**Kick-off memo: six-axis palletizing arm with suction gripper**

An equipment rental firm wants a floor-mounted arm that stacks cartons for customers whose own lines are down or overloaded. Each unit is unbolted, trucked and set up again many times a year, often by crews who have never seen it. We plan 300 units a year.

**Work**
- Payload 20 kg at the tool flange, gripper included, at a reach of 1,725 mm from the first axis to the wrist centre.
- Cartons up to 15 kg and 200 mm high. The smallest is 400 × 300 mm, and the gripper must stay inside its outline.
- Six cartons a minute.
- Pallets may stand anywhere round the arm, with no dead sector.

**Fits**
- Floor: four M16 threads on a 286 mm square, 20 mm deep, in the cell's steel plate.
- Tool face: ISO 9409-1-50-4-M6.
- Air: 6 bar through 8 mm tube.
- Power and signals: from a separate cabinet, outside this project, through heavy-duty connectors of sizes 24 B and 10 B.

**Site and handling**
- No more than 300 kg with gripper, for the firm's hoists.
- Units are hosed down between hires: main axes to IP65, wrist to IP67.
- Lines that cross the three large joints must be safe from snagging.
- A damaged section of wiring must be replaceable on site with hand tools.
- Axis positions must survive six months unplugged. A technician must be able to restore them on site after changing a motor.

**Safety**
- The three large axes need mechanical limits to ISO 10218-1 that hold the loaded arm at full speed. Parts that are spent in doing so may be renewed.
- A power cut must not drop the carton or the arm.

Choice of processes and suppliers is open.

**Design reasoning**

**What a 15 kg carton does to the wrist**

The gripper will weigh about 3 kg, so a 15 kg carton fits within the 20 kg payload. The cup lips hang 275 mm below the wrist centre, so the middle of a 200 mm carton is at 375 mm. The mass moment about J5 is 15 × 0.375 + 3 × 0.18 = 6.2 kg m. Hanging straight down it needs no holding torque, but every sideways acceleration loads the wrist: 37 N m at 6 m/s² and 74 N m at 12 m/s². I hold steady swings to the first figure and starts and stops to the second. At full reach, 6 m/s² means J1 turns at about 105°/s.

**Splitting the reach**

The reach is 150 mm of shoulder offset, 770 mm of lower arm and 805 mm of forearm: 1,725 mm. Stretched level, with estimated link masses of 35, 38, 16 and 6 kg, J2 must hold (20 × 1.575 + 6 × 1.575 + 16 × 1.17 + 38 × 0.77 + 35 × 0.385) × 9.81 = 1,005 N m.

| Axis | Motor and ratio | Rated torque | Need |
|---|---|---|---|
| J1 | 2 kW, 120:1 | 730 N m, 2,150 peak | 155 kg m² × 7 rad/s² = 1,085 N m in starts |
| J2 | 3 kW, 121:1 | 1,113 N m | 1,005 N m |
| J3 | 1.5 kW, 120:1 | 460 N m | 268 N m |
| J4 | 400 W, 70:1 | 60 N m, 180 peak | 37 N m, 74 in starts |
| J5 | 400 W, 80:1 | 44 N m, 96 peak | 37 N m, 74 in starts |
| J6 | 400 W, 50:1 | 27 N m | turning the carton |

The 2 kW motor on J2 would give 7.6 × 121 × 0.8 = 736 N m, and would be overloaded while it holds the stretched arm. The 3 kW motor leaves a tenth in hand without a balancing spring.

J1 to J3 have cycloidal reducers with their own main bearings. The wrist has strain-wave units, which are lighter. The bearings' tilting ratings must be confirmed with their suppliers.

**Keeping the lines inside**

A motor on the J1 axis would block the way up. It therefore stands beside the axis and drives a hollow reducer through spur gears, which leaves a 62 mm tube for the harness. J3 and J4 do the same with tubes of 34 and 26 mm.

At J2 I choose the opposite. The motor sits on the axis, with no spur stage, and the harness enters the hub from the other side through a bridge and a cast duct. Up to the elbow only the J1 and J2 motor leads show, on the turret. Beyond it a 6 mm air hose runs outside to a union on the forearm, two 8 mm hoses go on to the gripper, and a spare tool lead lies coiled on the forearm.

The harness is four looms that meet at plugged junctions in the turret and the elbow. The 31 mm power plug passes the 34 mm tube, so one loom can be changed alone, once the air line and the earth wire are drawn out of its way. Robot cable takes 180° of twist per metre, so slack is stored as loops in the base, the J2 hub and the forearm's neck.

**A full turn and still a stop**

A fixed J1 stop loses the width of its own parts. A 49 mm dog and a 24 mm tooth at 140 mm radius cost about 30°. Instead the dog pushes a steel slider 81 mm along a rail, onto a urethane buffer 1° past either limit. That gives ±180°. The stretched, loaded arm brings ½ × 155 × 3.32² ≈ 850 J. The slider's neck then sees an estimated 930 MPa. 42CrMo4 yields at 900 MPa at most as supplied, so the slider is hardened and tempered to 42 HRC after milling, and yields at about 1,150 MPa.

J2 meets 20 mm urethane pads on the bridge. Its overrun is estimated at 770 J and 155 kN, which crushes a pad by 13 mm, so the pad is renewed afterwards. J3 has a urethane saddle round a lug on the elbow, 24.5 mm thick on each side. With 10.5 mm it would take about 110 J, a loaded overrun at 156°/s, but not the 200 J at 210°/s. The thicker sides have 2.1 times the urethane and take 2.1 × 110 ≈ 230 J. They leave J3 a range from −142° to 155°.

**Iron below, aluminium above**

At 300 a year, sand castings give hollow, closed links without dies. They ask for 1.5° of draft, core openings that later become covered hatches, and machined seats.

The base is cast iron: it doesn't move, so its weight costs the motors nothing. The turret is ductile iron, because its bridge takes the J2 blow. The lower arm, elbow, forearm and wrist are A356, since every kilogram there loads J2. The lower arm's narrowest section is about 127 × 118 mm with 12 mm walls. J2's peak of 3,060 N m bends it to roughly 20 MPa. An overrun onto J2's stop loads it several times harder, which is to be worked out and then tested. Its access window lies on the neutral axis.

Twelve M12 bolts on a 54 mm radius hold the arm to J2. At 65 kN each and a friction of 0.15 they slip at 12 × 65 × 0.15 × 54 = 6,300 N m, twice the peak. Hardened washers spread the load on the aluminium.

The six spur gears are hobbed from 16MnCr5 and case-hardened, and a gear grinder finishes the flanks. Flat covers and plates are laser cut, and gaskets are die cut.

**A slim wrist**

A motor on the J5 axis would stand 116 mm out from its mounting face. The J5 and J6 motors lie inside the forearm instead, 290 and 190 mm behind J5, and drive through 9 mm toothed belts. The forearm is then 178 mm wide over its side covers. J6 is reached through mitre gears on the J5 axis.

**Holding cardboard**

Four 78 mm bellows cups, each with its own ejector, pull 4 × 4,780 mm² × 0.07 MPa = 1,340 N. A 15 kg carton at 12 m/s² sideways, with a friction of 0.5, needs 147 + 360 = 507 N. The rest is for the carton's tipping and for leaking cardboard. The gripper measures 380 × 250 mm over the ejector tips and plate.

The solenoid valve is open at rest, so a power cut leaves the vacuum on while the air lasts, and every motor has a spring brake.

**Building and servicing it**

The J1 reducer is bolted to the turret from below, and the turret is lowered onto the base and bolted through its open foot, which a gasketed plate then closes. The J2 drive, lower arm and duct follow. The elbow and the forearm with its wrist are built on the bench, joined on and plugged in. Covers and gripper come last.

Each joint has gauge holes for a 5 mm pin that line up at one known angle, where its encoder is set. Two lithium AA cells hold the counts, and either can be changed while the other works. Reducers have grease nipples and outlets.

**Check against the brief**

- Payload and reach: the reach is met at 1,725 mm. J2 holds a hanging load at 90% of its rating, and one straight out from the wrist at (1,005 + 43) / 1,113 = 94%, on the estimated link masses; these and the bearings' tilting ratings are still to be confirmed before release. Away from hanging, a 20 kg load must lie within 220 mm of J5 (43 N m). Taller loads hang and move slower.
- Carton and outline: met, 380 × 250 mm. Grip on poor cardboard is to be tested.
- Six a minute: to be tested.
- No dead sector: met, ±180°. The gripper's hoses and plate limit J4 to ±45°, J5 to 30–115° and J6 to ±180°.
- Floor, tool, air and connector fits: met. The tool flange is 86 mm across, so tools centre in its 31.5 mm recess and not on its rim.
- 300 kg: met on paper. The budget is 234 kg, but the parts as drawn come to an estimated 260 kg, to be weighed.
- Trucking and setting up: four floor bolts, two keyed connectors and one air tube join a unit to its cell, which a crew new to it must try. The pose and sling for lifting it by the threads in the turret and the elbow are not worked out yet.
- IP65 and IP67: both are to be tested. An open foot and a plain exhaust hole in the valve box would miss IP65, so the foot has its gasketed plate, and the valve box a non-return valve that only lets air out. Flange sealant closes the bolted joints that have no gasket or O-ring, such as those of the connector box and the base ring with the base. Between hires the two sockets and the air inlet are unplugged and open to the hose, so covers and a plug must close them first. These are loose parts, and not in the model.
- Snagging: met for the three large joints.
- Wiring by sections: met in layout; the time on site is to be tested.
- Six months unplugged: met. The battery board and the encoders are linked on the back of the signal socket, because links in the cabinet would be lost with its plug. One 2.4 Ah cell at 0.2 mA lasts 12,000 h, about 16 months.
- Restoring positions on site: met, with a pinned gauge.
- Mechanical limits: all three are to be tested at full speed. On paper the neck of J1's slider reaches 930 / 1,150 = 81% of its yield, and J3's saddle takes 230 J where the overrun brings 200 J. J1's buffer takes 4.2 × 3 × 3.2 cm³ × 20 J/cm³ = 806 J when squeezed to half, short of its 850 J, so it is squeezed further, and the neck's stress must be worked out for that. The lower arm, J2's bearings and the floor bolts also need their sums for the stops' blows.
- Power cut: missed for the carton, since a cut can stop the site's compressor too and the vacuum lasts only as long as the air. Met for the arm, provided that J2's brake holds (1,005 + 43) / 121 = 8.7 N m, with the load straight out from the wrist, which its supplier must confirm. Loss of air still drops the carton, because there is no reservoir or check valve. A pressure and flow switch only stops the arm. Both missing parts must stand on the floor, ahead of the air inlet. At an assumed 50 L/min for each ejector, and a fall of 2 bar from the switch's trip point, the reservoir needs 4 × 50 / 2 = 100 L for each minute that it takes to get the carton off the arm.
- J4 to J6 have no mechanical stops of their own, so J4's cables and the gripper's hoses depend on the controller's limits, which must be set in the cabinet and proved on the arm.

I have still to work out with the rental firm how long a crew needs to get the carton off the arm, and from that the size of the reservoir. The model that follows doesn't have this change to the air supply, which holds up its release.

design.py (build123d, millimetres) builds the pieces and their assembly, and ends with product, the parts list, where each made piece names the folder of its shop programs. Its other words: bodies: what moves as one, the first standing still; joins: how the copies of a body hold; joints: a tree, each at 0 in the pose drawn; flexible: thin and springy; stops: copies that meet at the end of a range; couples: gears, screws, belts and cables; followers: pushed along until they touch; cables: drawn only; order: each copy with the way it comes from, and how far; show: about six seconds of the product at work; stands: false if it is held, hung or bolted down; mounted: what a wall, door or bench holds; pushed: stays until it is moved on; yearly: how many are made in a year; spec: the ratings, loads, sizes and flows of such a product; drives: what moves each axis; tools: tool points with their payload; unit: two parts of one bought reducer or screw; tolerances: datums, sizes and fits that matter, by piece. Part 1 of 5:

FILE: design.py
"""Six-axis palletizing arm, 20 kg at 1,725 mm, with a four-cup vacuum gripper."""

import functools
import math
from bisect import bisect
from collections import namedtuple
from itertools import accumulate

from build123d import *


def polar(r, angle):
    return r * math.cos(math.radians(angle)), r * math.sin(math.radians(angle))


def circle(r, count, start=0.0, about=(0, 0)):
    """Evenly spaced points on a circle."""
    return [(about[0] + u, about[1] + v) for u, v in (polar(r, start + 360 * k / count) for k in range(count))]


def grid(du, dv, about=(0, 0)):
    """Four points, du and dv to each side."""
    return [(about[0] + i * du, about[1] + j * dv) for i, j in ((1, 1), (-1, 1), (-1, -1), (1, -1))]


def oblong(width, height, r, about=(0, 0)):
    """The corner circles (u, v, radius) of a rounded rectangle."""
    return [(u, v, r) for u, v in grid(width / 2 - r, height / 2 - r, about)]


# ---------------------------------------------------------------- axes
SHOULDER_OUT, SHOULDER_UP, ARM_LENGTH, FOREARM_LENGTH, FLANGE_DROP = 150, 465, 770, 805, 95
POSE = dict(J1=3, J2=-14, J3=103, J4=0, J5=95, J6=-5)  # J2 from upright, J3 and J5 from stretched; forward and down count plus
# The arm's ranges. With this gripper the controller's tool limits are J4 -45 to 45, J5 30 to 115 and J6 -180 to 180: its hoses stay slack, and its plate 17 clear of the forearm
TRAVEL = dict(J1=(-180, 180), J2=(-105, 155), J3=(-142, 155), J4=(-270, 270), J5=(-145, 145), J6=(-360, 360))
# Both links of each joint have a reamed hole. At these angles the two line up, a pinned gauge enters both, and the encoder is set.
MASTERING, GAUGE_PIN = dict(J1=0, J2=-30, J3=90, J4=0, J5=100, J6=-105), 5
GAUGE_HOLE = GAUGE_PIN, 2, -8  # diameter, and start and depth from the skin

# The frames of the links; the arm reaches toward -y.
ANCHORAGE = 20  # the floor bolts' thread in the cell's steel floor plate
TURRET = Pos(0, 0, ANCHORAGE)
BASE = TURRET * Rot(0, 0, -POSE["J1"])
ARM = TURRET * Pos(0, -SHOULDER_OUT, SHOULDER_UP) * Rot(POSE["J2"], 0, 0)
ELBOW = ARM * Pos(0, 0, ARM_LENGTH) * Rot(POSE["J3"] - 90, 0, 0)
FOREARM = ELBOW * Rot(0, -POSE["J4"], 0)
WRIST = FOREARM * Pos(0, -FOREARM_LENGTH, 0) * Rot(POSE["J5"] - 90, 0, 0)
TOOL = WRIST * Rot(0, 0, POSE["J6"])

# Datum planes within a link. A place on one is (u, v); a station is a height along its normal.
UP, ACROSS, AHEAD = Plane.XY, Plane.YZ, Plane.XZ
BEHIND = Plane((0, 0, 0), (-1, 0, 0), (0, 1, 0))
SHOULDER = ACROSS.shift_origin((0, -SHOULDER_OUT, SHOULDER_UP))
ARM_TOP = ACROSS.shift_origin((0, 0, ARM_LENGTH))
J5_SIDE = ACROSS.shift_origin((0, -FOREARM_LENGTH, 0))
J6_SIDE = Plane((0, -FOREARM_LENGTH, 0), (0, 1, 0), (-1, 0, 0))

DRAFT = 1.5  # degrees, on castings
FIT, WIDE_FIT = 0.02, 0.1  # off the radius of a spigot in its H7 bore, as on every motor and reducer; and of the base ring's and the forearm's
GRIP, SLIDE = 0.01, 0.02  # on the diameter: each wrist bearing has C3 clearance, one tight ring, set with retaining compound, and one that slides
RUN = 0.04  # between the fixed and the turning part of a bought unit
LEAD, REAMING = 0.5, 0.1  # lead-in chamfers; what a drill leaves for the reamer
RING_LEAD, RING_LEAD_ANGLE = 1.2, 30  # a bore that an O-ring enters has a longer cone, with a mouth wider than the ring
# Bolted joints that lead inside and have neither gasket nor O-ring go together with flange sealant
GASKET, GASKET_GAP = 1, 0.8  # as cut, and squeezed
SPONGE, SPONGE_GAP = 2, 1.3  # likewise, under sheet covers whose screws stand far apart: soft closed-cell NBR foam, ASTM D1056 2B1

# ---------------------------------------------------------------- screws
Thread = namedtuple("Thread", "pitch core clear sink head key")
METRIC = {3: Thread(0.5, 2.5, 3.4, 6.5, 5.5, 2.5), 4: Thread(0.7, 3.3, 4.5, 8, 7, 3), 5: Thread(0.8, 4.2, 5.5, 9.5, 8.5, 4), 6: Thread(1, 5, 6.6, 11, 10, 5),
          8: Thread(1.25, 6.8, 9, 15, 13, 6), 10: Thread(1.5, 8.5, 11, 18, 16, 8), 12: Thread(1.75, 10.2, 13.5, 20, 18, 10),
          14: Thread(2, 12, 15.5, 23, 21, 12), 16: Thread(2, 14, 18, 36, 24, 14)}
G18, G38, GLAND_THREAD, BULKHEAD_THREAD = (9.73, 0.907), (16.66, 1.337), (16, 1.5), (14, 1)  # diameter and pitch: ISO 228 G1/8 and G3/8, M16 x 1.5, M14 x 1
# A set of screws: their heads bear at station seat, and their thread begins at station face.
# Cap screws are class 12.9. Vent and blanking screws go in with thread sealant, earth screws dry, and the others with threadlocker. The panel's earth screws get thread sealant too, as their threads lead outside; their lugs earth through the bare face
Washer = namedtuple("Washer", "name d thick")  # captive, ISO 10644
Bolts = namedtuple("Bolts", "m length places seat face kind washer", defaults=["ISO4762", Washer("", 0, 0)])
Dowels = namedtuple("Dowels", "d length places face grip", defaults=[0])  # half on each side of the joint's face
# A diamond pin takes up 0.06 each way between the distances of two holes: its lands, in diameters, the slope of its flats, the play of its head, and its neck
DIAMOND_LAND, DIAMOND_ANGLE, DIAMOND_PLAY, DIAMOND_NECK = 0.25, 30, 0.03, 1
DIAMOND_GRIP = 0.025  # its shank is s6, for a press fit in aluminium
STOP_PIN_GRIP = 0.015  # the J1 stop's dowels are m6, pressed in with retaining compound
BUTTON = "ISO7380"
# A stepped bore from the station of its mouth, (radius, station of the floor) for each step, and the step that an O-ring enters; and a milled recess.
Bore = namedtuple("Bore", "plane mouth steps ring", defaults=[None])
Recess = namedtuple("Recess", "plane outline floor top")
# Each reducer has a grease inlet on one side and an outlet on the other, whose plug comes out while it is filled: the seat, and the length of the hole
Port = namedtuple("Port", "plane length")
VENT_PLUG, SMALL_PLUG = (Bolts(m, 6, [(0, 0)], 0, 0, BUTTON) for m in (6, 4))
PORT_SPOT, GREASE_WAY = 14, METRIC[VENT_PLUG.m].core
DRAIN_THREAD, DRAIN_DEPTH, DRAIN_SPOT = (10, 1), 10, 16  # for a DIN 908 plug, M10 x 1
EARTH_SCREW, EARTH_SPOT, LUG_BARREL = Bolts(5, 12, [(0, 0)], 1, 0, washer=Washer("toothed spring washer", 10, 1.2)), 22, (8, 0, 12)  # one screw and one lug for each wire's end
KEYWAYS = {10: (3, 1.8, 1.4), 12: (4, 2.5, 1.8), 14: (5, 3, 2.3), 19: (6, 3.5, 2.8), 22: (6, 3.5, 2.8), 24: (8, 4, 3.3)}  # DIN 6885: width, depth in shaft and in hub

# ---------------------------------------------------------------- bought drives
Servo = namedtuple("Servo", "name side spigot pcd m flange shaft shaft_length shoulder end_screw stator brake encoder grams")
J1_SERVO = Servo("AC servo motor 130 frame, 200 V 2 kW 7.6 N m, with 24 V brake and absolute encoder", 130, 110, 145, 8, 12, 22, 40, 6.5, 8, 135, 175, 205, 9000)
J2_SERVO = Servo("AC servo motor 130 frame, 200 V 3 kW 11.5 N m, with 24 V brake and absolute encoder", 130, 110, 145, 8, 12, 24, 55, 6.5, 8, 155, 200, 230, 12000)
J3_SERVO = Servo("AC servo motor 100 frame, 200 V 1.5 kW 4.8 N m, with 24 V brake and absolute encoder", 100, 95, 115, 8, 10, 19, 40, 5.5, 6, 115, 148, 172, 5400)
WRIST_SERVO = Servo("AC servo motor 60 frame, 200 V 400 W 1.27 N m, with 24 V brake and absolute encoder", 60, 50, 70, 5, 6, 14, 30, 3.5, 5, 72, 98, 116, 1500)
# Cycloidal reducers: station of the output face, length, radii of carrier, case and flange, the flange's stations, radii of the bore and the input.
Cycloid = namedtuple("Cycloid", "name out length carrier case flange flange_from flange_to bore sleeve ratio grams")
J1_UNIT = Cycloid("hollow cycloidal reducer with main bearings and seal, 36.75 to 1, 980 N m", 172, 72, 85, 108, 125, 218, 240, 36, 50, 36.75, 19500)
J2_UNIT = Cycloid("cycloidal reducer with main bearings and seal, 121 to 1, 1225 N m", -84, 80, 75, 91, 110.5, -54, -30, 12, 20, 121, 13900)
J3_UNIT = Cycloid("hollow cycloidal reducer with main bearings and seal, 40 to 1, 490 N m", -114, 68, 75, 91, 103, -84, -64, 21, 33, 40, 13000)
J4_RATIO, J5_RATIO, J6_RATIO = 50, 80, 50
O_RING_CORD, O_RING_GROOVE, MOTOR_CORD, MOTOR_GROOVE = 2.5, (3.4, 2), 1.5, (2, 1.2)  # on the reducers and round the motors' pilots: cord, and groove width and depth
# Spur stages: module, teeth of wheel and pinion, the wheel's width, bore and pilot radius and screws, the pinion's teeth from the motor's face, its hub and recess.
Stage = namedtuple("Stage", "module wheel pinion width bore pilot screws teeth_from teeth_to hub recess")
J1_STAGE = Stage(2, 98, 30, 16, 37, J1_UNIT.sleeve, Bolts(5, 20, circle(43.5, 6), 10.5, 0), -31, -51, 40, 30)
J3_STAGE = Stage(1.5, 72, 24, 16, 21.5, J3_UNIT.sleeve, Bolts(4, 20, circle(27.5, 6), 11.5, 0), -30, -49, 31, 25)
J4_STAGE = Stage(1, 63, 45, 9.5, 16.5, 27, Bolts(4, 10, circle(22.5, 6), 5, 0), -21, -35, 26, 20)
# A pair has 0.1 of backlash, so its centres may close by 0.137: 0.07 for the play of its fits, and the rest for run-out and the place of the motor's pilot.
# Each motor is pushed away from its wheel while its bolts are tightened.
WHEEL_LIP, BACKLASH = 2, 0.05  # off each gear's teeth; after hardening a gear grinder finishes the flanks to ISO 1328 grade 5


def centres(stage):
    return stage.module * (stage.wheel + stage.pinion) / 2


def motor_bolts(servo, length):
    return Bolts(servo.m, length, circle(servo.pcd / 2, 4, 45), servo.flange, 0)


def motor_seal(plane, servo):
    """The step for a motor's O-ring, at the mouth of its pilot."""
    return Recess(plane, [(0, 0, servo.spigot / 2 + MOTOR_GROOVE[0])], -MOTOR_GROOVE[1], 0)


def seat(plane, at, station, angle=0.0, over=False):
    """A datum plane moved to a place and a station, turned about its normal, and perhaps turned over."""
    return Plane(plane.location * Pos(*at, station) * Rot(0, 0, angle) * Rot(180 * over, 0, 0))


def facing(plane, angle, out, station, aside=0.0):
    """A datum plane that looks away from another's normal at an angle, so far out and so far aside; its X lies along that normal."""
    return Plane(plane.location * Rot(0, 0, angle) * Plane((out, aside, station), (0, 0, 1), (1, 0, 0)).location)


# ---------------------------------------------------------------- base
BASE_TOP, RING_TOP, NECK_R, RING_SPIGOT, RING_LOW = 150, 176, 138, 105, 140
FOOT_SEAM = 8  # the parting line; the sole below it is set in
SOLE_ROWS = [(0, 167, 225, 13, 3.5), (FOOT_SEAM, 168, 226, 13, 3.5)]  # z, radius, radius at the ribs, their half angle and fullness
FOOT_ROWS = [(FOOT_SEAM, 171, 229, 13.5, 3.5), (20, 169, 227, 13, 3.5)]
BELL_ROWS = [(18, 167, 223, 12, 3), (40, 157, 196, 14, 3), (62, 149, 171, 16, 3), (84, 144, 153, 18, 3), (106, 141, 143, 18, 3), (128, 139, 139, 18, 3), (BASE_TOP, NECK_R, NECK_R, 18, 3)]
BASE_ROOM = [(0, -1), (146, -1), (130, 80, 60), (127, 118, 12), (100, 122), (100, BASE_TOP + 1), (0, BASE_TOP + 1)]
# A gasketed plate closes the foot. It is set in, with its screws' heads, so that only the sole bears on the floor
FOOT_FACE, FOOT_R, FOOT_MOUTH, FOOT_THICK = 8.5, 158, 145, 3
FOOT_SCREWS = Bolts(5, 12, circle(151.5, 12, 15), FOOT_FACE - SPONGE_GAP - FOOT_THICK, FOOT_FACE, BUTTON)
FLOOR_BOLTS = Bolts(16, 50, grid(143, 143), 47 - ANCHORAGE, 0, washer=Washer("washer", 30, 3))
RING_BOLTS = Bolts(10, 45, circle(122, 16, 11.25), RING_TOP, BASE_TOP)
DATUM_PAD, DATUM_TOP = 174, 38
BASE_MARKS = [([(-18, 29), (18, 29)], 6, DATUM_PAD, -12), ([(0, 130)], 6, NECK_R + 2, -10)]  # places, thread, station and depth, for a user's locating blocks
# J1's stop is a steel slider in a rail at the back of the base. The turret's dog pushes it along to one of two buffers, 1 degree past either limit, and it stays where it is left.
# After milling the slider is hardened and tempered to 42 HRC, for the sake of its neck.
RAIL_SEAT, RAIL_BACK, RAIL_LOW, RAIL_KNEE, RAIL_TOP, RAIL_HALF, RAIL_FOOT, RAIL_CORNER = 141, 176, 114, 132, 187, 119, 78, 4.5
RAIL_GROOVE, GROOVE_BACK, SLOT_BACK, BUFFER_FLOOR, BUFFER_BACK = (138, 149), 165, 157, 157, 171
J1_BUFFER = (42, RAIL_TOP - BUFFER_FLOOR, 32)
SLIDER_FOOT, SLIDER_POST, SLIDER_TOOTH, SLIDER_TOP, SLIDER_NOSE, SLIDER_TRAVEL, SLIDER_PLAY = 76, 40, 24, 205, 131, 40.5, 0.2
RAIL_BOLTS = Bolts(10, 35, [(u, 126) for u in (-38, 0, 38)], 161, RAIL_SEAT)
RAIL_DOWELS = Dowels(12, 40, [(u, RAIL_BOLTS.places[0][1]) for u in (-58, 58)], RAIL_SEAT, STOP_PIN_GRIP)  # hardened; they take the blow
# J1's spent grease leaves under the reducer, through its carrier and the base ring
J1_GREASE_R, J1_DRAIN_WAY, J1_DRAIN_UP = 45.5, 45, 161
J1_GREASE_AT = polar(J1_GREASE_R, J1_DRAIN_WAY)
J1_GREASE = Port(seat(UP, J1_GREASE_AT, J1_UNIT.out), J1_UNIT.out - J1_DRAIN_UP)
J1_DRAIN = Port(facing(UP, J1_DRAIN_WAY, NECK_R - 1, J1_DRAIN_UP), NECK_R + 2 - J1_GREASE_R)
BOX_FRONT, BOX_BACK, BOX_WALL, BOX_RIM = 178, 250, 6, 18
BOX_OUTLINE, BOX_FOOT = oblong(352, 204, 24, (0, 103)), oblong(380, 16, 5, (0, 9.5))
PORT_AT = (0, 58)
PORT, PORT_BOSS = oblong(96, 60, 14, PORT_AT), [(-74, FOOT_SEAM), (74, FOOT_SEAM), (70, 112, 14), (-70, 112, 14)]  # for the harness
BOX_BOLTS = Bolts(8, 20, grid(59, 30, PORT_AT), BOX_FRONT + 6, BOX_FRONT)
PANEL_INSIDE, PANEL_THICK = BOX_BACK + GASKET_GAP, 5
PANEL_FACE = PANEL_INSIDE + PANEL_THICK
PANEL_SCREWS = Bolts(5, 12, grid(165, 70, (0, 103)) + grid(60, 91, (0, 103)), PANEL_FACE, BOX_BACK)
# Heavy-duty housings, sizes 24 B and 10 B: their place on the panel, and their screws' pitch
Socket = namedtuple("Socket", "at pitch")
POWER_SOCKET, SIGNAL_SOCKET, SOCKET_DEPTH, AIR_INLET = Socket((-85, 45), 130), Socket((90, 45), 83), 12, (135, 90)
POWER_SCREWS, SIGNAL_SCREWS = (Bolts(4, 8, grid(socket.pitch / 2, 16), 4, 0) for socket in (POWER_SOCKET, SIGNAL_SOCKET))
EARTH_PLACES = [(22, 30), (108, 120), (102, 90)]  # for the wires from the power socket, to the base and to the turret
PANEL_EARTHS = [seat(BEHIND, at, PANEL_INSIDE, 180, over=True) for at in EARTH_PLACES]
BASE_EARTH_AT = (62, PORT_AT[1])
BASE_EARTH, BASE_EARTH_SCREW = seat(BEHIND, BASE_EARTH_AT, BOX_BOLTS.seat, 90), EARTH_SCREW._replace(length=20, face=BOX_FRONT - BOX_BOLTS.seat)  # through the box into the base
BOARD_SIZE, BOARD_THICK, BOARD_AT, BOARD_PLUG, STANDOFF = (110, 60), 1.6, (0, 138), (-20, 20), 10
BATTERY_HATCH, BATTERY_WINDOW = oblong(144, 94, 8, BOARD_AT), oblong(116, 66, 4, BOARD_AT)  # the board comes out with its own hatch, still plugged in
BATTERY_SCREWS = Bolts(4, 12, [(BOARD_AT[0] + u, BOARD_AT[1] + v) for v in (39, -39) for u in (-64, 0, 64)], PANEL_FACE + GASKET_GAP + PANEL_THICK, PANEL_FACE)
BOARD = seat(BEHIND, BOARD_AT, PANEL_FACE + GASKET_GAP - STANDOFF, over=True)
CELL_PLACES, HOLDER_HOLES = [(-2, -18), (-2, 2)], [(23.25, -6), (-23.25, 6)]  # two AA holders
BOARD_SCREWS = Bolts(3, 6, grid(50, 25), BOARD_THICK, 0)
# Cable tubes, hardened and plunge-ground for their lip seals: outer and inner radius, flange radius, the stations of the flange's back and face and of the far end,
# and what the DIN 3760 entry cone takes off the radius. The harness has a greased braided sleeve where it passes them
Tube = namedtuple("Tube", "outer inner flange back face end cone")
J1_TUBE, J3_TUBE, J4_TUBE = Tube(35, 31, 41, 168, J1_UNIT.out, 283, 2), Tube(20, 17, 25, J3_UNIT.out - 3, J3_UNIT.out, -8, 1.5), Tube(15, 13, 22, 197, 194, 92, 1.25)
CONE_SLOPE = 3  # an entry cone's length to its rise
TUBE_PRESS = 0.04  # on the flanges' radius; they go in with retaining compound, which seals them
J1_SEAL, J3_SEAL, J4_SEAL, WRIST_SEAL, SUPPORT_SEAL = (70, 90, 10), (40, 62, 7), (30, 47, 7), (15, 24, 5), (40, 52, 5)  # DIN 3760
SEAL_GRIP, LIP_GRIP = 0.1, 0.3
# The harness in the base's port: diameter, x and z of the trunk's power, signal and air lines, of the J1 and J2 motors' cables, and of the earth wire.
# Its cables are robot torsion cables, for 180 degrees a metre each way
TRUNK_LINES, TRUNK_SPREAD = [(12, 36, 40), (9, 38, 72), (8, 4, 56)], (9.5, -1.5, -10.5)  # beyond the turret the three lie side by side
MOTOR_LINES, EARTH_LINE = [(10, 14, 40), (6, 23, 72), (10, 24.5, 40), (6, 30, 72)], (5, 16, 72)
BASE_LOOP = 78, -235, 54, 122  # J1's slack lies round the base: x of the first bend's centre, where the loop ends, the last bend's radius, and where it stands upright
PORT_CLAMP, CLAMP_THICK, CLAMP_SQUEEZE = 142, 12, 0.8  # rubber clamps hold it in the base, the bridge, the lower arm, the hanger and the forearm's neck
WRIST_LEAD, WRIST_SPREAD = 6, 8  # the four wrist motor leads, the tool lead and the earth wire lie in a ring in the J4 tube
EARTH_BESIDE = 10  # the earth wire beside the others in the bridge, the duct and the J3 tube
# The harness is four looms, each made and tested on the bench: the base's, the lower arm's, the elbow's and the forearm's. They meet at two potted junctions,
# by keyed plugs that pass the bridge and the cable tubes, the larger first
Plug = namedtuple("Plug", "thread pitch d length")
POWER_PLUG, SIGNAL_PLUG, WRIST_PLUG, PLUG_GRIP = Plug(27, 1, 31, 42), Plug(16, 0.75, 20, 40), Plug(16, 0.75, 19, 40), 8
Junction = namedtuple("Junction", "plane outline back sockets screws")  # its legs stand on the plane, and its sockets on the face that its screws bear on
JUNCTION_LEG = 10

# ---------------------------------------------------------------- turret and duct
FLOOR_R, FLOOR_LOW, FLOOR_TOP, J1_ROOM = 154, J1_UNIT.flange_from, 282, (104, 266)
CHEEK_FACE, CHEEK_R, J2_BOSS_R, J2_SEAM, J2_MOTOR_FACE = -52, 136, 119, -66, 16
CHEEK_OUTLINE = [(0, 0, CHEEK_R), (28, -208, 24), (180, -208, 24), (174, -82, 30), (92, 116, 30), (18, 116, 30)]  # about J2
CHEEK_SLOPE = [(16, 620), (90, 225)]  # x and z of the motor side
J1_WAY = 80  # the J1 motor stands behind the shoulder, clear of the arm and 6 from the cheek's cast wall
J1_CASE_HOLES = Bolts(10, 40, circle(116.5, 30, J1_WAY), J1_UNIT.flange_from, J1_UNIT.flange_to)
TURRET_BOLTS = J1_CASE_HOLES._replace(places=J1_CASE_HOLES.places[2:-1])  # from below and all round, but for the three holes under the pinion
J1_CARRIER_BOLTS = Bolts(12, 50, circle(68, 12), RING_LOW, J1_UNIT.out)  # driven through the base's open foot
J1_GAUGE = facing(UP, MASTERING["J1"], NECK_R, (BASE_TOP + RING_TOP) / 2), facing(UP, 0, FLOOR_R, FLOOR_LOW + 14)  # in the base ring and the turret
DOG_OUT, DOG_LOW = 140, RAIL_TOP + 2
DOG_FLANK = [(DOG_OUT + 13, 22.5, 2), (DOG_OUT - 13, 27, 2)]  # it lies flat on the slider when the buffer is squeezed to half
DOG_BOLTS, DOG_DOWELS = Bolts(12, 35, [(DOG_OUT, 0)], FLOOR_LOW - 16, FLOOR_LOW), Dowels(10, 24, [(DOG_OUT, -15), (DOG_OUT, 15)], FLOOR_LOW, STOP_PIN_GRIP)
DOG_PIN_HOLES = DOG_DOWELS._replace(d=10.05)  # the pins are pressed into the dog and slide in the turret, so any dog fits any seat
DOG_SEATS = [seat(UP, (0, 0), 0, a) for a in (270, 135, 180, 225, 315, 0, 45)]  # the J1 dog's; more dogs on the others shorten the range, ISO 10218-1
J1_MOTOR_AT = polar(centres(J1_STAGE), J1_WAY)
J1_MOTOR = seat(UP, J1_MOTOR_AT, 295)
J2_MOTOR = seat(SHOULDER, (0, 0), J2_MOTOR_FACE, -90)
J1_MOTOR_BOLTS, J2_MOTOR_BOLTS = motor_bolts(J1_SERVO, 25), motor_bolts(J2_SERVO, 20)
J2_CASE_BOLTS = Bolts(10, 40, circle(101.5, 16, 11.25), J2_UNIT.flange_from, J2_UNIT.flange_to)
STOP_HOLES = [polar(127, a) for a in (95, 104, 113, 122, 258, 267)]  # for a user's stops
STOP_BOSS, STOP_BOSS_FACE = [(*at, 10) for at in STOP_HOLES[-2:]], CHEEK_FACE - 4
SLING_BOLT = Bolts(12, 16, [(-22, -62)], 609, 609)  # blanks the lifting eye's thread
J1_INLET, J1_VENT = (Port(seat(UP, polar(92, a), 277), 11) for a in (140, 170))
J2_DRAIN = Port(seat(UP, (0, -106), 610), 72)
TURRET_EARTHS, TURRET_EARTH_SCREW = [seat(SHOULDER, at, -38, 90) for at in ((170, -110), (120, -110))], EARTH_SCREW._replace(length=10)
CHEEK_WALL, CHEEK_ROOM = 14, [(-37, 283, 3), (67, 283, 3), (13, 575, 6), (-37, 575, 6)]  # x and z
TURRET_ROOM = [(42, -167, 14), (174, -167, 14), (174, -92, 14), (108, -92, 14), (42, -130, 14)]
HATCH_OUTLINE, HATCH_FACE, SHEET = [(30, -171, 14), (188, -171, 14), (176, -92, 26), (108, -92, 26), (42, -130, 26)], 86, 2
ON_GASKET, HATCH_THICK = GASKET_GAP + SHEET, 4
HATCH_SCREWS = Bolts(5, 12, [(22, -166), (196, -166), (190, -78), (104, -72), (24, -121)], HATCH_FACE + SPONGE_GAP + HATCH_THICK, HATCH_FACE, BUTTON)
GROMMET_AT, GROMMET_HOLE = (136, -115), oblong(86, 46, 12)  # the motors' 37 mm plugs pass it
GROMMET_WAYS = (20, 30, -28, -18)  # for the J1 and the J2 motor's cables
DUCT_SEAM, DUCT_RIM, DUCT_TOP, DUCT_WAY, DUCT_WALL, DUCT_LAND, DUCT_MOUTH = -241, -259, -272, -64, 5, 14, 74
V_RING_R, V_RING_FITTED, DUCT_NECK = 80, 8, DUCT_SEAM + 5  # V-ring L 160, between the duct and the lower arm


def down_duct(along, across):
    """A place on the duct, along and across its slanted middle line."""
    return tuple(a + b for a, b in zip(polar(along, DUCT_WAY), polar(across, DUCT_WAY + 90)))


DUCT_OUTLINE = [(0, 0, 97), (*down_duct(128, 0), 71)]
# The bridge is cast with the turret. It leads the harness under the arm's hub, and carries J2's stops and, on its end, the duct.
BRIDGE_ALONG, BRIDGE_END, BRIDGE_SPIGOT, BRIDGE_BORE, SPIGOT_LENGTH = 165, DUCT_NECK, 20, 2 * J3_TUBE.inner, 4
BRIDGE_AT, BRIDGE_CLAMP = down_duct(BRIDGE_ALONG, 0), CHEEK_FACE - 8
BRIDGE, BRIDGE_SECTION = seat(SHOULDER, BRIDGE_AT, 0), [(-16, 30, 16), (-42, -15, 5), (-8, -40, 20), (32, -40, 16), (54, 18, 6)]  # at its end
DUCT_BOSS = [(*down_duct(160, -28), 27), (*down_duct(BRIDGE_ALONG + 1, 0), 31), (*down_duct(160, 28), 27), (*down_duct(150, 0), 27)]
BRIDGE_BOLTS = Bolts(8, 25, [down_duct(BRIDGE_ALONG, across) for across in (-29, 29)], -245, BRIDGE_END)
BRIDGE_DOWEL = Dowels(10, 16, [down_duct(172, 41)], BRIDGE_END)
DUCT_SCREWS = Bolts(5, 12, [down_duct(-89, 0), down_duct(191, 0), *(down_duct(s, k * t) for s, t in ((-38, 80), (56, 79), (156, 56)) for k in (1, -1))], -264, DUCT_RIM)
# Urethane pads on the bridge, each bonded to a steel plate: the arm's flank meets one flat on, about 1 degree past each limit.
# A pad takes the 770 J of the stretched, loaded arm at full speed in 13 mm, with 155 kN, and is renewed after that; the bridge stays elastic.
J2_STOP_SIZE, J2_STOP_AT, STOP_PLATE, STOP_PLATE_THICK = (32, 32, 20), -167, oblong(44, 32, 3, (-6, 0)), 3
J2_STOP_WAYS = [(150, 25.5, 13), (85, 21.5, -27)]  # angle, out and aside; the second is the backward stop
J2_STOPS = [facing(BRIDGE, angle, out, J2_STOP_AT, aside) for angle, out, aside in J2_STOP_WAYS]
J2_STOP_SCREWS = Bolts(4, 8, [(-22, -10), (-22, 10)], STOP_PLATE_THICK, 0, BUTTON)
ZERO_ASIDE, ZERO_PLATE_SIZE = -20, (14, 48)
ZERO_PLATE = facing(UP, 180, 99, (DUCT_RIM + DUCT_SEAM - 1) / 2, ZERO_ASIDE)
ZERO_SCREWS = Bolts(3, 6, [(0, -17), (0, 17)], SHEET, 0, BUTTON)
J2_GAUGE = ZERO_PLATE, facing(ACROSS, 180 - MASTERING["J2"], 100, DUCT_SEAM + 13, ZERO_ASIDE)  # in the duct, through the zero plate, and in the arm's hub
TURRET_JUNCTION = Junction(BRIDGE.offset(CHEEK_ROOM[0][0] - 1), [(-28, -17, 6), (4, -3, 8), (14, 16, 12), (2, 34, 6), (-14, 2, 18)], 17,
                           [(POWER_PLUG, (-14, 2)), (SIGNAL_PLUG, (14, 16))], Bolts(4, 40, [(-28, -17), (2, 34)], 33, 0))  # the air line and the earth wire pass behind it

# ---------------------------------------------------------------- lower arm
J3_SEAM, TOP_BLEND, LOW_BLEND = -88, 12, 24
ARM_ROWS = [(z, x0, x1, -half, half, 4.5) for z, x0, x1, half in [
    (10, -224, -78, 97), (70, -221, -80, 85), (130, -219, -85, 73), (200, -217, -89, 65), (280, -216, -92, 61), (350, -223, -96, 59), (430, -242, -103, 59),
    (510, -268, -113, 63), (580, -287, -124, 71), (640, -292, -133, 83), (700, -276, -138, 96), (775, -226, -138, 105)]]
ARM_ROOM_ROWS = [(z, x0, x1, -half, half, 4) for z, x0, x1, half in [
    (50, -206, -112, 62), (110, -206, -110, 50), (200, -205, -102, 53), (280, -204, -104, 49), (350, -211, -108, 47), (430, -229, -115, 47),
    (510, -255, -125, 51), (580, -272, -136, 59), (640, -266, -145, 69), (690, -238, -149, 76), (740, -215, -150, 72)]]
LOW_HUB = [(0, J2_SEAM - 1), (114, J2_SEAM - 1), (113, -150, 300), (101, DUCT_SEAM + 1), (0, DUCT_SEAM + 1)]
TOP_HUB_R, TOP_HUB_BALL, HUB_COVER_TILT, HUB_COVER_R, HUB_MOUTH, LOW_MOUTH = 110, -180, 16, 92, 78, 82
TOP_HUB = [(0, J3_SEAM - 1), (TOP_HUB_R, J3_SEAM - 1), (TOP_HUB_R, TOP_HUB_BALL - 109, 109), (0, TOP_HUB_BALL - 109)]
HUB_COVER = Plane((TOP_HUB_BALL, 0, ARM_LENGTH), (0, 1, 0), (-polar(1, HUB_COVER_TILT)[0], 0, polar(1, HUB_COVER_TILT)[1])).offset(56)
HUB_SCREWS = Bolts(5, 12, circle(85, 6, 30), 4, 0)
# The washers spread 65 and 45 kN of preload to 210 MPa on the casting; the joints slip at twice the peak torque
J2_CARRIER_BOLTS = Bolts(12, 45, circle(54, 12), -106, J2_UNIT.out, washer=Washer("hardened washer", 24, 3))
J3_CARRIER_BOLTS = Bolts(10, 35, circle(45, 10), J3_UNIT.out - 18, J3_UNIT.out, washer=Washer("hardened washer", 20, 2.5))
# Each carrier is centred by its spigot, and clocked by a diamond pin.
J2_DOWEL, J3_DOWEL = (BRIDGE_DOWEL._replace(places=[polar(r, a)], face=unit.out) for unit, r, a in ((J2_UNIT, 65, 105), (J3_UNIT, 60, 90)))
J3_GAUGE = facing(ARM_TOP, MASTERING["J3"] - 90, TOP_HUB_R, J3_SEAM - 14), facing(ACROSS, 0, 128, J3_SEAM + 32)  # in the arm's hub and the elbow
HUB_PLUG, HUB_PLUG_SCREW = facing(ARM_TOP, 129, TOP_HUB_R, -162), Bolts(5, 8, [(0, 0)], 0, 0)  # blanks a thread for a user's bracket
ACCESS_AT, ACCESS_FACE = (0, 172), -214.5
ACCESS_OUTLINE = oblong(60, 108, 10, ACCESS_AT)
ACCESS_SCREWS = Bolts(4, 10, grid(21, 45, ACCESS_AT), ACCESS_FACE - SPONGE_GAP - SHEET, ACCESS_FACE, BUTTON)
J3_GREASE_AT = polar(30, 90)  # J3's grease enters through the hub's web and the carrier
J2_INLET, J3_INLET = (Port(seat(hub, at, bolts.seat, over=True), bolts.face - bolts.seat) for hub, at, bolts in ((ACROSS, (0, 0), J2_CARRIER_BOLTS), (ARM_TOP, J3_GREASE_AT, J3_CARRIER_BOLTS)))
ARM_EARTHS = [seat(ACROSS, polar(26, a), J2_CARRIER_BOLTS.seat, over=True) for a in (-60, 30)]
# The trunk's clip, behind the access plate: J3 twists the 0.9 m from here to the junction, 175 degrees a metre each way
TRUNK_CLIP_AT, TRUNK_CLIP_FACE, CLIP_BOSS, CLIP_LOOP = (7, ACCESS_AT[1]), -109, 17, (-26, J3_TUBE.inner + 1)
TRUNK_CLIP, TRUNK_CLIP_SCREW = seat(ACROSS, TRUNK_CLIP_AT, TRUNK_CLIP_FACE, over=True), Bolts(6, 14, [(0, 0)], 2, 0)
ARM_BOSSES = [(540, -285, 19), (255, -222, 13)]  # z, face and radius of the bosses for a user's brackets

# ---------------------------------------------------------------- elbow
DOME_SEAM, DOME_AT, DOME_R, DOME_MOUTH, DOME_TOP, BALL_WALL = 174, (14, 12), 131, 117, 226, 8
BALL_ROWS = [(-135, -106, 100, -106, 102, 2), (J3_SEAM + 1, -111, 111, -111, 113, 2), (-50, -117, 131, -116, 134, 2), (-20, -121, 142, -120, 144, 2), (50, -125, 152, -127, 151, 2),
             (120, -125, 152, -129, 150, 2), (162, -120, 148, -122, 146, 2.05), (DOME_SEAM, -117, 145, -119, 143, 2.05)]
NOSE_END, NOSE_R = 187, 86
NOSE, NOSE_BLEND = [(0, 10), (NOSE_R + 4, 10), (NOSE_R, NOSE_END), (0, NOSE_END)], 45
DOME_SCREWS = Bolts(5, 20, circle(124.5, 8, 22.5, DOME_AT), DOME_SEAM + 12.5, DOME_SEAM)
J3_WAY, J4_WAY, J3_ROOM, J4_ROOM, J3_PAD_R = 45, -35, (60, -24), 109, 64
J3_CASE_BOLTS = Bolts(6, 35, circle(97, 16, 11.25), J3_UNIT.flange_from, J3_UNIT.flange_to)
J3_MOTOR = seat(ACROSS, polar(centres(J3_STAGE), J3_WAY), 4, J3_WAY + 90)
J4_MOTOR = seat(AHEAD, polar(centres(J4_STAGE), J4_WAY), 90, J4_WAY, over=True)
J3_MOTOR_BOLTS, J4_MOTOR_BOLTS = motor_bolts(J3_SERVO, 25), motor_bolts(WRIST_SERVO, 16)
J4_SEAT, J4_OUT, J4_IN, J4_BODY, J4_FACE = 161, 186, 121.5, 57.5, 48.5  # hollow strain wave unit 32
J4_CASE_BOLTS = Bolts(5, 20, circle(66, 12), J4_SEAT + 11, J4_SEAT)
J4_OUT_BOLTS = Bolts(5, 12, circle(36, 12), 191.5, J4_OUT)
REAR_AT, REAR_FACE, REAR_R, REAR_MOUTH = polar(centres(J4_STAGE), 180 - J4_WAY), 154, 66, 54.5
REAR_RIB, REAR_RIB_HALF = [(-42, 96), (-13, 114), (-13, 140), (-42, 140)], 9  # x and y; it feeds the rear boss from the J3 flange as the casting freezes
REAR_SCREWS = Bolts(5, 10, circle(59.5, 6, 0, REAR_AT), REAR_FACE + ON_GASKET, REAR_FACE, BUTTON)
ELBOW_JUNCTION = Junction(seat(ACROSS, (54, -64), -11, 25), oblong(84, 58, 12), 2, [(POWER_PLUG, (12, -10)), (SIGNAL_PLUG, (12, 18)), (WRIST_PLUG, (-22, -14)), (WRIST_PLUG, (-16, 11))],
                          Bolts(4, 30, [(-35, 2), (33, 20)], 20, 0))
# J3's stop is a urethane saddle round a lug of the elbow, which takes the blow; the plate that it is bonded to only keeps it there. It is renewed after an overrun.
LUG_BACK, LUG_FRONT, LUG_HALF, LUG_SHOULDER, LUG_END, LUG_TIP = 114, 133, 25, -114, -124, 16
J3_STOP_HALF, J3_STOP_ENDS, J3_DOG_ENDS, OVERRUN = 50, (-130, -103), (-141, -104), 1.5
J3_STOP_SCREWS = Bolts(4, 10, [(LUG_END + 6, -10), (LUG_END + 6, 10)], LUG_FRONT + SHEET, LUG_FRONT, BUTTON)
LUG_HOLES = [(-80, -48), (-80, 48)], 5, 121, -18  # places, thread, station and depth, for a user's limit switch
# The stop meets this dog on the lower arm just past each end of J3's range
J3_DOG = [tuple(Vector(-r, way * J3_STOP_HALF).rotate(Axis.Z, end - way * OVERRUN - 90))[:2] for way, end in zip((1, -1), TRAVEL["J3"]) for r in (94, 160)[::way]]
EYE_PAD, AIR_OUTLET = seat(UP, (-40, -24), 143), seat(UP, (64, 12), 149, -70)
J3_VENT = Port(seat(UP, (-45, 0), -115, over=True), 40)
ELBOW_EARTHS = [seat(ACROSS, at, -7, -90) for at in (polar(50, 122), polar(78, 152))]
J4_INLET, J4_VENT = Port(seat(UP, (0, -119), 86), 30), Port(seat(ACROSS, (-149, -17), 85), 33)  # behind the unit, and through its case from the front of its teeth
VALVE_BOX_AT, VALVE_BOX_SIDE, VALVE_BOX_WALL, VALVE_BOX_R, VALVE_BOX_TOP, VALVE_BOX_END = (60, -26), 90, 2, 6, -142, -382
VALVE_BOX = seat(UP, VALVE_BOX_AT, 0)
BOX_SIDES = [Plane(VALVE_BOX.location * Rot(0, 0, a) * AHEAD.location) for a in (0, 90, 180)]  # front, motor side, back
HANGER_SCREWS = Bolts(4, 10, [(-24, VALVE_BOX_TOP - 8), (24, VALVE_BOX_TOP - 8)], VALVE_BOX_SIDE / 2, VALVE_BOX_SIDE / 2 - VALVE_BOX_WALL - 0.2, BUTTON)
LID_SCREWS = HANGER_SCREWS._replace(places=[(0, VALVE_BOX_END + 6)])
VALVE_SCREWS = HANGER_SCREWS._replace(places=[(-26, -352), (26, -352)], face=VALVE_BOX_SIDE / 2 - VALVE_BOX_WALL)
VALVE_LINES = [(8, -8, 6), (6, 0, -10), (5, 10, 6)]  # supply, outlet and lead in the hanger: diameter and place
VALVE_BOX_HOLES = [(HANGER_SCREWS, BOX_SIDES[1:]), (LID_SCREWS, BOX_SIDES[::2]), (VALVE_SCREWS, BOX_SIDES[:1])]

# ---------------------------------------------------------------- forearm and wrist
FLANGE_BACK, FLANGE_FRONT, FLANGE_SPIGOT, NECK_BORE = 200, 212, 50, 34
SPIGOT_END = J4_TUBE.back + 0.5  # clear of the recess's floor and of the tube, so that only the bolted faces bear
# The forearm's bolts are tightened to 7 N m only: 6 kN each, twice what the joint needs, and 160 MPa under the head.
FOREARM_BOLTS, FOREARM_HOLE = Bolts(6, 16, circle(79, 12, 15), FLANGE_FRONT - 6, FLANGE_BACK), 7.2  # the holes pass a back-counterbore
# A round dowel places the forearm on its flange, and a diamond pin clocks it
FOREARM_DOWELS, J4_GAUGE = Dowels(6, 20, [polar(79, a) for a in (90, 210)], FLANGE_BACK), [polar(80, 240)]  # the gauge's pin goes through both flanges into the elbow's nose
NECK_ROWS = [(w, -high, high, -wide, wide, n) for w, wide, high, n in [
    (208, 74, 74, 2), (226, 66, 66, 2), (265, 58, 58, 2), (320, 57, 57, 2), (380, 59, 57, 2.1), (430, 66, 57, 2.5), (480, 70, 57, 2.8), (560, 62, 48, 2.8)]]
SIDE_OUTLINE = [(0, 0, 61), (115, -353, -300), (329, 0, 53), (115, 353, -300)]  # about J5
FORK_GAP, FORK_DEPTH, CHEEK_BOSS, CHEEK_SEAT, PLATE_SEAT, SIDE_RIM, SIDE_TOP, RIM_WIDTH = 58.5, 115, 57, 64, 47, 74, 89, 13
SIDE_SCREWS = Bolts(4, 12, [(u, k * v) for u, v in (polar(54.5, 150), (0, 54.5), (63, 49.5), (130, 46.5), (200, 46.5), (219, 46.5), (268, 46.5), (336, 46)) for k in (1, -1)], 78, SIDE_RIM)
CLIP_HOLES, CLIP_THREAD, SIDE_WALL = [(-30, 0), (192, 0), (218, 0)], 5, 4  # for hose clips; set screws blank those that are free
NECK_CLAMP, THROAT_R, NECK_LINES = 428, 34, [(6, -26), (-14, -23), (-23, -15), (16, -22), (-4, -26), (-22, 16)]  # the J5 and J6 motors' leads, the tool lead and the earth wire
COIL_R, COIL_PITCH, COIL_START, COIL_PHASES = 45, 37.5, 250, (-30, -150, -210, 30, -90, -270)  # J4's slack is a coil of the six in the forearm's neck
BELT_PITCH, BELT_WIDTH, BELT_AT, PULLEY_TEETH, J5_SPAN, J6_SPAN = 5, 9, 77, 24, 290, 190  # HTD 5M
J5_MOTOR, J6_MOTOR = seat(J5_SIDE, (J5_SPAN, 0), PLATE_SEAT, 90, over=True), seat(J6_SIDE, (J6_SPAN, 0), PLATE_SEAT, -90, over=True)
FOREARM_EARTH = seat(J6_SIDE, (342, 8), PLATE_SEAT + 1, -90)
MOTOR_PLATE, MOTOR_WINDOW = (104, 70, 6), (70, 77)
PLATE_SCREWS = Bolts(5, 16, grid(44, 25), PLATE_SEAT + MOTOR_PLATE[2], PLATE_SEAT)
WRIST_MOTOR_BOLTS = motor_bolts(WRIST_SERVO, 12)
TENSION_AT, TENSION_HOLE, TENSION_CAM = (-42, 0), (4, PLATE_SEAT, -5), 9  # an eccentric key, its pin in the forearm and its cam in a slot of the plate, winds the belt tight
SHAFT_BEARING, SUPPORT_BEARING = (12, 24, 6), (40, 52, 7)  # 6901 with shields, and 6808
BUSH_SEAT, BUSH_FLANGE, BUSH_TOP, BUSH_END = SUPPORT_BEARING[0] / 2, 33, 66.5, 38.5
BUSH_R = BUSH_SEAT - SLIDE / 2
J5_OUT_BOLTS = Bolts(5, 16, circle(27, 8), BUSH_TOP, CHEEK_BOSS)
BUSH_SCREWS = J5_OUT_BOLTS._replace(length=10, face=CHEEK_SEAT)
J5_SEAT, J5_BODY, J6_BODY, J6_OUT, WRIST_FACE = 24, 45, 38, -83, 35  # flat strain wave units 25
J5_CASE_BOLTS = Bolts(4, 30, circle(40.5, 8, 22.5), 46, J5_SEAT)
MITRE_MODULE, MITRE_TEETH, MITRE_FRONT, MITRE_SEAT, MITRE_BACK, MITRE_BORE = 1.5, 20, 10, 14.5, 28, 10  # from the apex
SETTING_SHIM = 0.5  # on each wrist shaft's shoulder, picked from 0.1 to 1: it sets the mitre gears' backlash to 0.05 to 0.15, and the J5 wave generator's depth
SHAFT_SHOULDER = MITRE_BACK + SETTING_SHIM
KEY_LENGTH, INNER_KEY, OUTER_KEY = 8, 21.5, 71.5
SHAFT_KEYS, SHAFT_END_THREAD = [(MITRE_BORE, INNER_KEY), (SHAFT_BEARING[0], OUTER_KEY)], (4, 10)
WRIST_HALF, WRIST_NOSE_R, WRIST_NOSE_END, RING_THICK = 55.5, 53, -60, 10
WRIST_BARREL = [(0, -WRIST_HALF), (58, -WRIST_HALF), (58, -48, 2), (48, -44, 6), (48, 12, 8), (55, 20, 5), (55, WRIST_HALF), (0, WRIST_HALF)]
WRIST_NOSE = [(0, -20), (36, -20), (WRIST_NOSE_R, -38, 10), (WRIST_NOSE_R, WRIST_NOSE_END), (0, WRIST_NOSE_END)]
WRIST_MARKS = [(-12, 0), (2, 0)]
J5_GAUGE = facing(J5_SIDE, MASTERING["J5"], 61, CHEEK_SEAT + 1), facing(ACROSS, 90, 48, 0)  # in the forearm's cheek and the wrist
CHEEK_PLUG = facing(J5_SIDE, 180, 61.4, CHEEK_SEAT + 1)  # blanks a thread for a user's bracket
# The wrist's grease enters at the mitre gears, and leaves through each reducer's case in turn; J5's case goes in with sealant round its hole
WRIST_INLET, WRIST_VENT = Port(seat(BEHIND, (10, 0), 46), 25), Port(seat(BEHIND, (-36, 0), 54), 12)
J6_VENT = Port(facing(UP, 90, WRIST_NOSE_R - 1, WRIST_NOSE_END - 5.5), 22)
SUPPORT_SEAT = WRIST_HALF - SUPPORT_SEAL[2] - LEAD - SUPPORT_BEARING[2]  # a lip seal on the bush closes the gear room outside this bearing
J6_CASE_BOLTS = Bolts(4, 25, circle(46.5, 8, 22.5), -75.5, WRIST_NOSE_END)
J6_OUT_BOLTS = Bolts(5, 12, circle(26, 8, 22.5), -89, J6_OUT)
UNION = seat(UP, (-69, -FOREARM_LENGTH + 28), 61)
HOSE_CLIP, HOSE_CLIP_SCREW, HOSE_LOOP = seat(J5_SIDE, CLIP_HOLES[0], SIDE_TOP), Bolts(CLIP_THREAD, 8, [(0, 0)], 3, 0, BUTTON), (-12, 10)
UNION_SCREW = Bolts(4, 20, [(0, 0)], 13, 0, BUTTON)
TOOL_LEAD = seat(UP, (0, -573), 53)

# ---------------------------------------------------------------- the reducers' O-rings, each between the grease and the bolts that lead outside
Groove = namedtuple("Groove", "r station wide high")


def face_groove(inside, face, way):
    return Groove((inside + O_RING_CORD) / 2, face + way * O_RING_GROOVE[1] / 2, *O_RING_GROOVE)


def pilot_groove(r, station):
    return Groove(r - O_RING_GROOVE[1] / 2, station, *O_RING_GROOVE[::-1])


CARRIER_RINGS = {J1_UNIT: face_groove(100, J1_UNIT.out, 1), J2_UNIT: face_groove(78, J2_UNIT.out, 1), J3_UNIT: face_groove(70, J3_UNIT.out, 1)}
CASE_RINGS = {J1_UNIT: face_groove(212, J1_UNIT.flange_to, -1), J2_UNIT: pilot_groove(J2_UNIT.case, -25), J3_UNIT: pilot_groove(J3_UNIT.case, -58)}
J4_RING, J5_RING, J6_RING = pilot_groove(J4_BODY, 155), face_groove(67, J5_SEAT, 1), face_groove(80, WRIST_NOSE_END, -1)
J4_OUT_RING = face_groove(52, J4_OUT, -1)

BUSH_GROOVE, BUSH_RING = Groove(BUSH_SEAT - MOTOR_GROOVE[1] / 2, SUPPORT_SEAT + SUPPORT_BEARING[2] / 2, *MOTOR_GROOVE[::-1]), 37.5  # it seals in the J5 output, and in the support bearing

# ---------------------------------------------------------------- tool flange and gripper
TOOL_R, TOOL_RECESS, TOOL_PCD, DOWEL = 43, 31.5, 50, 6  # ISO 9409-1-50-4-M6, and four more M6 outside it
TOOL_HOLES, TOOL_DOWEL = circle(TOOL_PCD / 2, 4, 45), (TOOL_PCD / 2, 0)
J6_GAUGE = facing(UP, 90, WRIST_NOSE_R, WRIST_NOSE_END + 8), facing(UP, 90 - MASTERING["J6"], TOOL_R, 6 - FLANGE_DROP)  # in the wrist and the tool flange
TOOL_PLUG = facing(UP, 215, TOOL_R, 6 - FLANGE_DROP)  # blanks a thread for a tool's earth strap
SPACER_R, SPACER_FLANGE, SPACER_SPIGOT = 28.5, 10, 12
SPACER_BOLTS = Bolts(6, 10, circle(36, 4), -FLANGE_DROP - 4, -FLANGE_DROP)
PLATE_SIZE, PLATE_TOP, PLATE_THICK = (376, 250), -184, 6
PLATE_LOW = PLATE_TOP - PLATE_THICK
PLATE_BOLTS = Bolts(6, 20, circle(21.5, 4, 45), PLATE_LOW, PLATE_TOP)
CUP_PLACES, MANIFOLD_PLACES = grid(130, 74), [(30, -74), (30, 74)]
BRACKET, MANIFOLD, BLOCK_CORNER, PORT_DEPTH, G18_CORE = (44, 26, 4), (24, 44, 32), 3, 9, 8.8
EJECTOR_TOP, EJECTOR_AXIS, EJECTOR_INLET, CUP_TOP, CUP_HEIGHT, CUP_R = PLATE_LOW - BRACKET[2], -213, -36, -229, 46, 39
EJECTORS, EJECTOR_SEAMS = [seat(UP, at, 0, 180 * (at[0] < 0)) for at in CUP_PLACES], (19, 22)
EJECTOR_STUD, CAP_NUT = Bolts(8, 18, [(0, 0)], EJECTOR_TOP, PLATE_TOP), (13, 6.5, 15)  # DIN 1587: across flats, and the height of the hexagon and of the dome
EJECTOR_SCREWS = Bolts(5, 20, [(-12, 0)], PLATE_TOP, EJECTOR_TOP, BUTTON)  # keeps the ejector from turning on its stud
MANIFOLD_SCREWS = Bolts(5, 16, [(0, -16), (0, 16)], PLATE_TOP, PLATE_LOW, BUTTON)


# ================================================================ features
def band(circles, grow=0.0):
    """The face inside a band laid anticlockwise round circles (u, v, radius); a negative radius is a hollow bend."""
    rings = [(Vector(u, v), r + grow) for u, v, r in circles]
    if len(rings) == 1:
        return Face(Wire.make_circle(rings[0][1], Plane(rings[0][0])))
    ways = [math.degrees(math.atan2((b - a).Y, (b - a).X) - math.acos((r - s) / (b - a).length)) for (a, r), (b, s) in zip(rings, rings[1:] + rings[:1])]
    edges = []
    for k, ((a, r), (b, s)) in enumerate(zip(rings, rings[1:] + rings[:1])):
        sweep_angle = (ways[k] - ways[k - 1]) % 360 - 360 * (r < 0)
        if r:
            edges.append(Edge.make_three_point_arc(*(a + Vector(polar(r, ways[k - 1] + sweep_angle * t)) for t in (0, 0.5, 1))))
        edges.append(Edge.make_line(a + Vector(polar(r, ways[k])), b + Vector(polar(s, ways[k]))))
    return Face(Wire(edges))


def figure(points):
    """The face inside corners (u, v), or (u, v, radius) where one is rounded."""
    spots, corners = [Vector(p[0], p[1]) for p in points], []
    for k, here in enumerate(spots):
        if len(points[k]) == 2:
            corners.append([here])
            continue
        r, back, on = points[k][2], (spots[k - 1] - here).normalized(), (spots[(k + 1) % len(spots)] - here).normalized()
        half = math.acos(back.dot(on)) / 2
        corners.append([here + back * (r / math.tan(half)), here + (back + on).normalized() * (r / math.sin(half) - r), here + on * (r / math.tan(half))])
    edges = []
    for corner, following in zip(corners, corners[1:] + corners[:1]):
        edges += [Edge.make_three_point_arc(*corner)] if len(corner) == 3 else []
        edges.append(Edge.make_line(corner[-1], following[0]))
    return Face(Wire(edges))


def mirrored(corners):
    """Corners above the u axis, and back along their images below it."""
    return [*corners, *((u, -v, *r) for u, v, *r in corners[::-1])]


def spun(profile, plane=UP, at=(0, 0)):
    """The solid of a profile (radius, station) about the plane's normal."""
    return plane.location * Pos(*at) * Solid.revolve(Plane.XZ * figure(profile), 360, Axis.Z)


def turn(profile, plane=UP, places=((0, 0),), mode=Mode.ADD):
    """Revolves a profile at each place."""
    add([spun(profile, plane, at) for at in places], mode=mode)


def disc(r, start, end, plane=UP, places=((0, 0),), mode=Mode.ADD):
    turn([(0, start), (r, start), (r, end), (0, end)], plane, places, mode)


def drill(d, start, end, plane=UP, places=((0, 0),)):
    disc(d / 2, start, end, plane, places, Mode.SUBTRACT)


def pad(face, start, end, plane=UP, taper=0.0, mode=Mode.ADD):
    """Extrudes a face from one station to another."""
    face = face if face.normal_at().Z * (end - start) > 0 else -face
    extrude(plane.offset(start) * face, abs(end - start), taper=taper, mode=mode)


def pocket(face, start, end, plane=UP, taper=0.0):
    pad(face, start, end, plane, taper, Mode.SUBTRACT)


def tiers(circles, levels, plane=UP, mode=Mode.ADD):
    """An outline carried through levels (station, growth) by straight slopes."""
    loft([plane.offset(station) * band(circles, grow) for station, grow in levels], ruled=True, mode=mode)


def section(x, y0, y1, z0, z1, fullness):
    """The outline across X at x, widest at z = 0 and drafted from there. Fullness: 2 an ellipse, 6 nearly square; the higher half is the fuller."""
    y, half, edges = (y0 + y1) / 2, (y1 - y0) / 2, []
    for high in (z1, z0):
        lean, n = math.tan(math.radians(DRAFT)) * abs(high), fullness * (2 * abs(high) / (z1 - z0)) ** 0.8
        turns = [k * math.pi / 400 for k in range(401)]
        rise = [abs(math.sin(t)) ** (2 / n) if 0 < k < 400 else 0 for k, t in enumerate(turns)]
        fine = [Vector(x, y + (half - lean * r) * math.copysign(abs(math.cos(t)) ** (2 / n), math.cos(t)), high * r) for t, r in zip(turns, rise)]
        run = [0, *accumulate((b - a).length for a, b in zip(fine, fine[1:]))]
        spots = [(bisect(run, s := run[-1] * k / 12) - 1, s) for k in range(1, 12)]
        points = [fine[0], *(fine[i] + (fine[i + 1] - fine[i]) * ((s - run[i]) / (run[i + 1] - run[i])) for i, s in spots), fine[-1]]
        ways = [Vector(0, -lean, way * high).normalized() * (run[-1] / 12) for way in (1, -1)]
        edges.append(Edge.make_spline(points, ways, parameters=list(range(13)), scale=False))
    return Wire(edges)


def even(rows, count=16):
    """Rows at even steps, on curves that pass through the given ones and never overshoot them."""
    rates = [[(v - u) / (b[0] - a[0]) for u, v in zip(a, b)] for a, b in zip(rows, rows[1:])]
    slopes = [rates[0], *([2 * p * q / (p + q) if p * q > 0 else 0 for p, q in zip(a, b)] for a, b in zip(rates, rates[1:])), rates[-1]]
    out = []
    for i in range(count):
        x = rows[0][0] + (rows[-1][0] - rows[0][0]) * i / (count - 1)
        k = min(bisect([r[0] for r in rows], x), len(rows) - 1) - 1
        h = rows[k + 1][0] - rows[k][0]
        t = (x - rows[k][0]) / h
        out.append([(1 + 2 * t) * (1 - t) ** 2 * a + t * (1 - t) ** 2 * h * p + t * t * (3 - 2 * t) * b + t * t * (t - 1) * h * q for a, b, p, q in zip(rows[k], rows[k + 1], slopes[k], slopes[k + 1])])
    return out


def flowing(rows, at=Plane.XY, wall=0.0):
    """A smooth solid along X through rows (x, y0, y1, z0, z1, n); with a wall, the room inside it."""
    return Solid.make_loft([at * section(x, y0 + wall, y1 - wall, z0 + wall, z1 - wall, n) for x, y0, y1, z0, z1, n in even(rows)])


def lobed(z, r, lug, spread, fullness):
    """A level section of the base: a circle that swells into four ribs."""
    points = [(*polar(r + (lug - r) * math.exp(-(abs(a % 90 - 45) / spread) ** fullness), a), z) for a in range(90, 450, 5)]
    return Wire([Edge.make_spline(points, periodic=True, parameters=list(range(len(points) + 1)))])


def recess(plane, outline, floor, top):
    pocket(band(outline), floor, top, plane)


def blend(body, limb, r):
    """Joins two solids with a fillet along the line where they meet."""
    both = body.fuse(limb)
    return both.fillet(r, [edge for edge in both.edges() if all(solid.shell().distance_to(edge @ 0.4) < 0.01 for solid in (body, limb))])


def bore(plane, mouth, steps, ring=None):
    """A stepped bore, each step with its lead-in."""
    way, profile = math.copysign(1, steps[0][1] - mouth), [(0, mouth)]
    for k, (r, floor) in enumerate(steps):
        rise, length = (RING_LEAD, RING_LEAD / math.tan(math.radians(RING_LEAD_ANGLE))) if k == ring else (LEAD, LEAD)
        profile += [(r + rise, mouth), (r, mouth + way * length), (r, floor)]
        mouth = floor
    turn(profile + [(0, mouth)], plane, mode=Mode.SUBTRACT)


def blind(d, core, beyond, start, depth, plane, places):
    """Blind holes, with the drill that went first and its point beyond them."""
    way = math.copysign(1, depth)
    end = start + depth + way * beyond
    turn([(0, start), (d / 2, start), (d / 2, start + depth), (core / 2, start + depth), (core / 2, end), (0, end + way * core / 2 * math.tan(math.radians(20)))], plane, places, Mode.SUBTRACT)


def tap(m, start, depth, plane=UP, places=((0, 0),)):
    blind(m, METRIC[m].core, 2 * METRIC[m].pitch, start, depth, plane, places)


def ream(d, start, depth, plane=UP, places=((0, 0),)):
    blind(d, d - REAMING, 1, start, depth, plane, places)


def dowelled(dowels, way, plane=UP):
    ream(dowels.d, dowels.face, way * (dowels.length / 2 + LEAD), plane, dowels.places)


def gauge_hole(plane):
    d, start, depth = GAUGE_HOLE
    drill(d, start, start + depth, plane)


def thread_depth(bolts):
    """The depth of a set's threads, with its sign: two pitches past the screws' tips."""
    return math.copysign(bolts.length - bolts.washer.thick - abs(bolts.face - bolts.seat) + 2 * METRIC[bolts.m].pitch, (bolts.face - bolts.seat) or -1)


def tapped(bolts, plane=UP, through=None):
    """The threads for a set of screws: blind, or through to a station."""
    if through is None:
        tap(bolts.m, bolts.face, thread_depth(bolts), plane, bolts.places)
    else:
        drill(bolts.m, bolts.face, through, plane, bolts.places)


def cleared(bolts, plane=UP, sunk=None):
    """The clearance holes for a set of screws, counterbored from a station if they are sunk."""
    drill(METRIC[bolts.m].clear, bolts.seat, bolts.face, plane, bolts.places)
    if sunk is not None:
        drill(max(METRIC[bolts.m].sink, bolts.washer.d + 2), sunk, bolts.seat, plane, bolts.places)


def hub_keyway(d, start, end):
    width, _, depth = KEYWAYS[d]
    pocket(band(oblong(d / 2 + depth, width, 0, (d / 4 + depth / 2, 0))), start, end)


def key_outline(d, station, length, play=0.0):
    r = KEYWAYS[d][0] / 2
    return band([(0, station - length / 2 + r, r), (0, station + length / 2 - r, r)], -play)


def ring_groove(groove):
    turn(grid(groove.wide / 2, groove.high / 2, groove), mode=Mode.SUBTRACT)
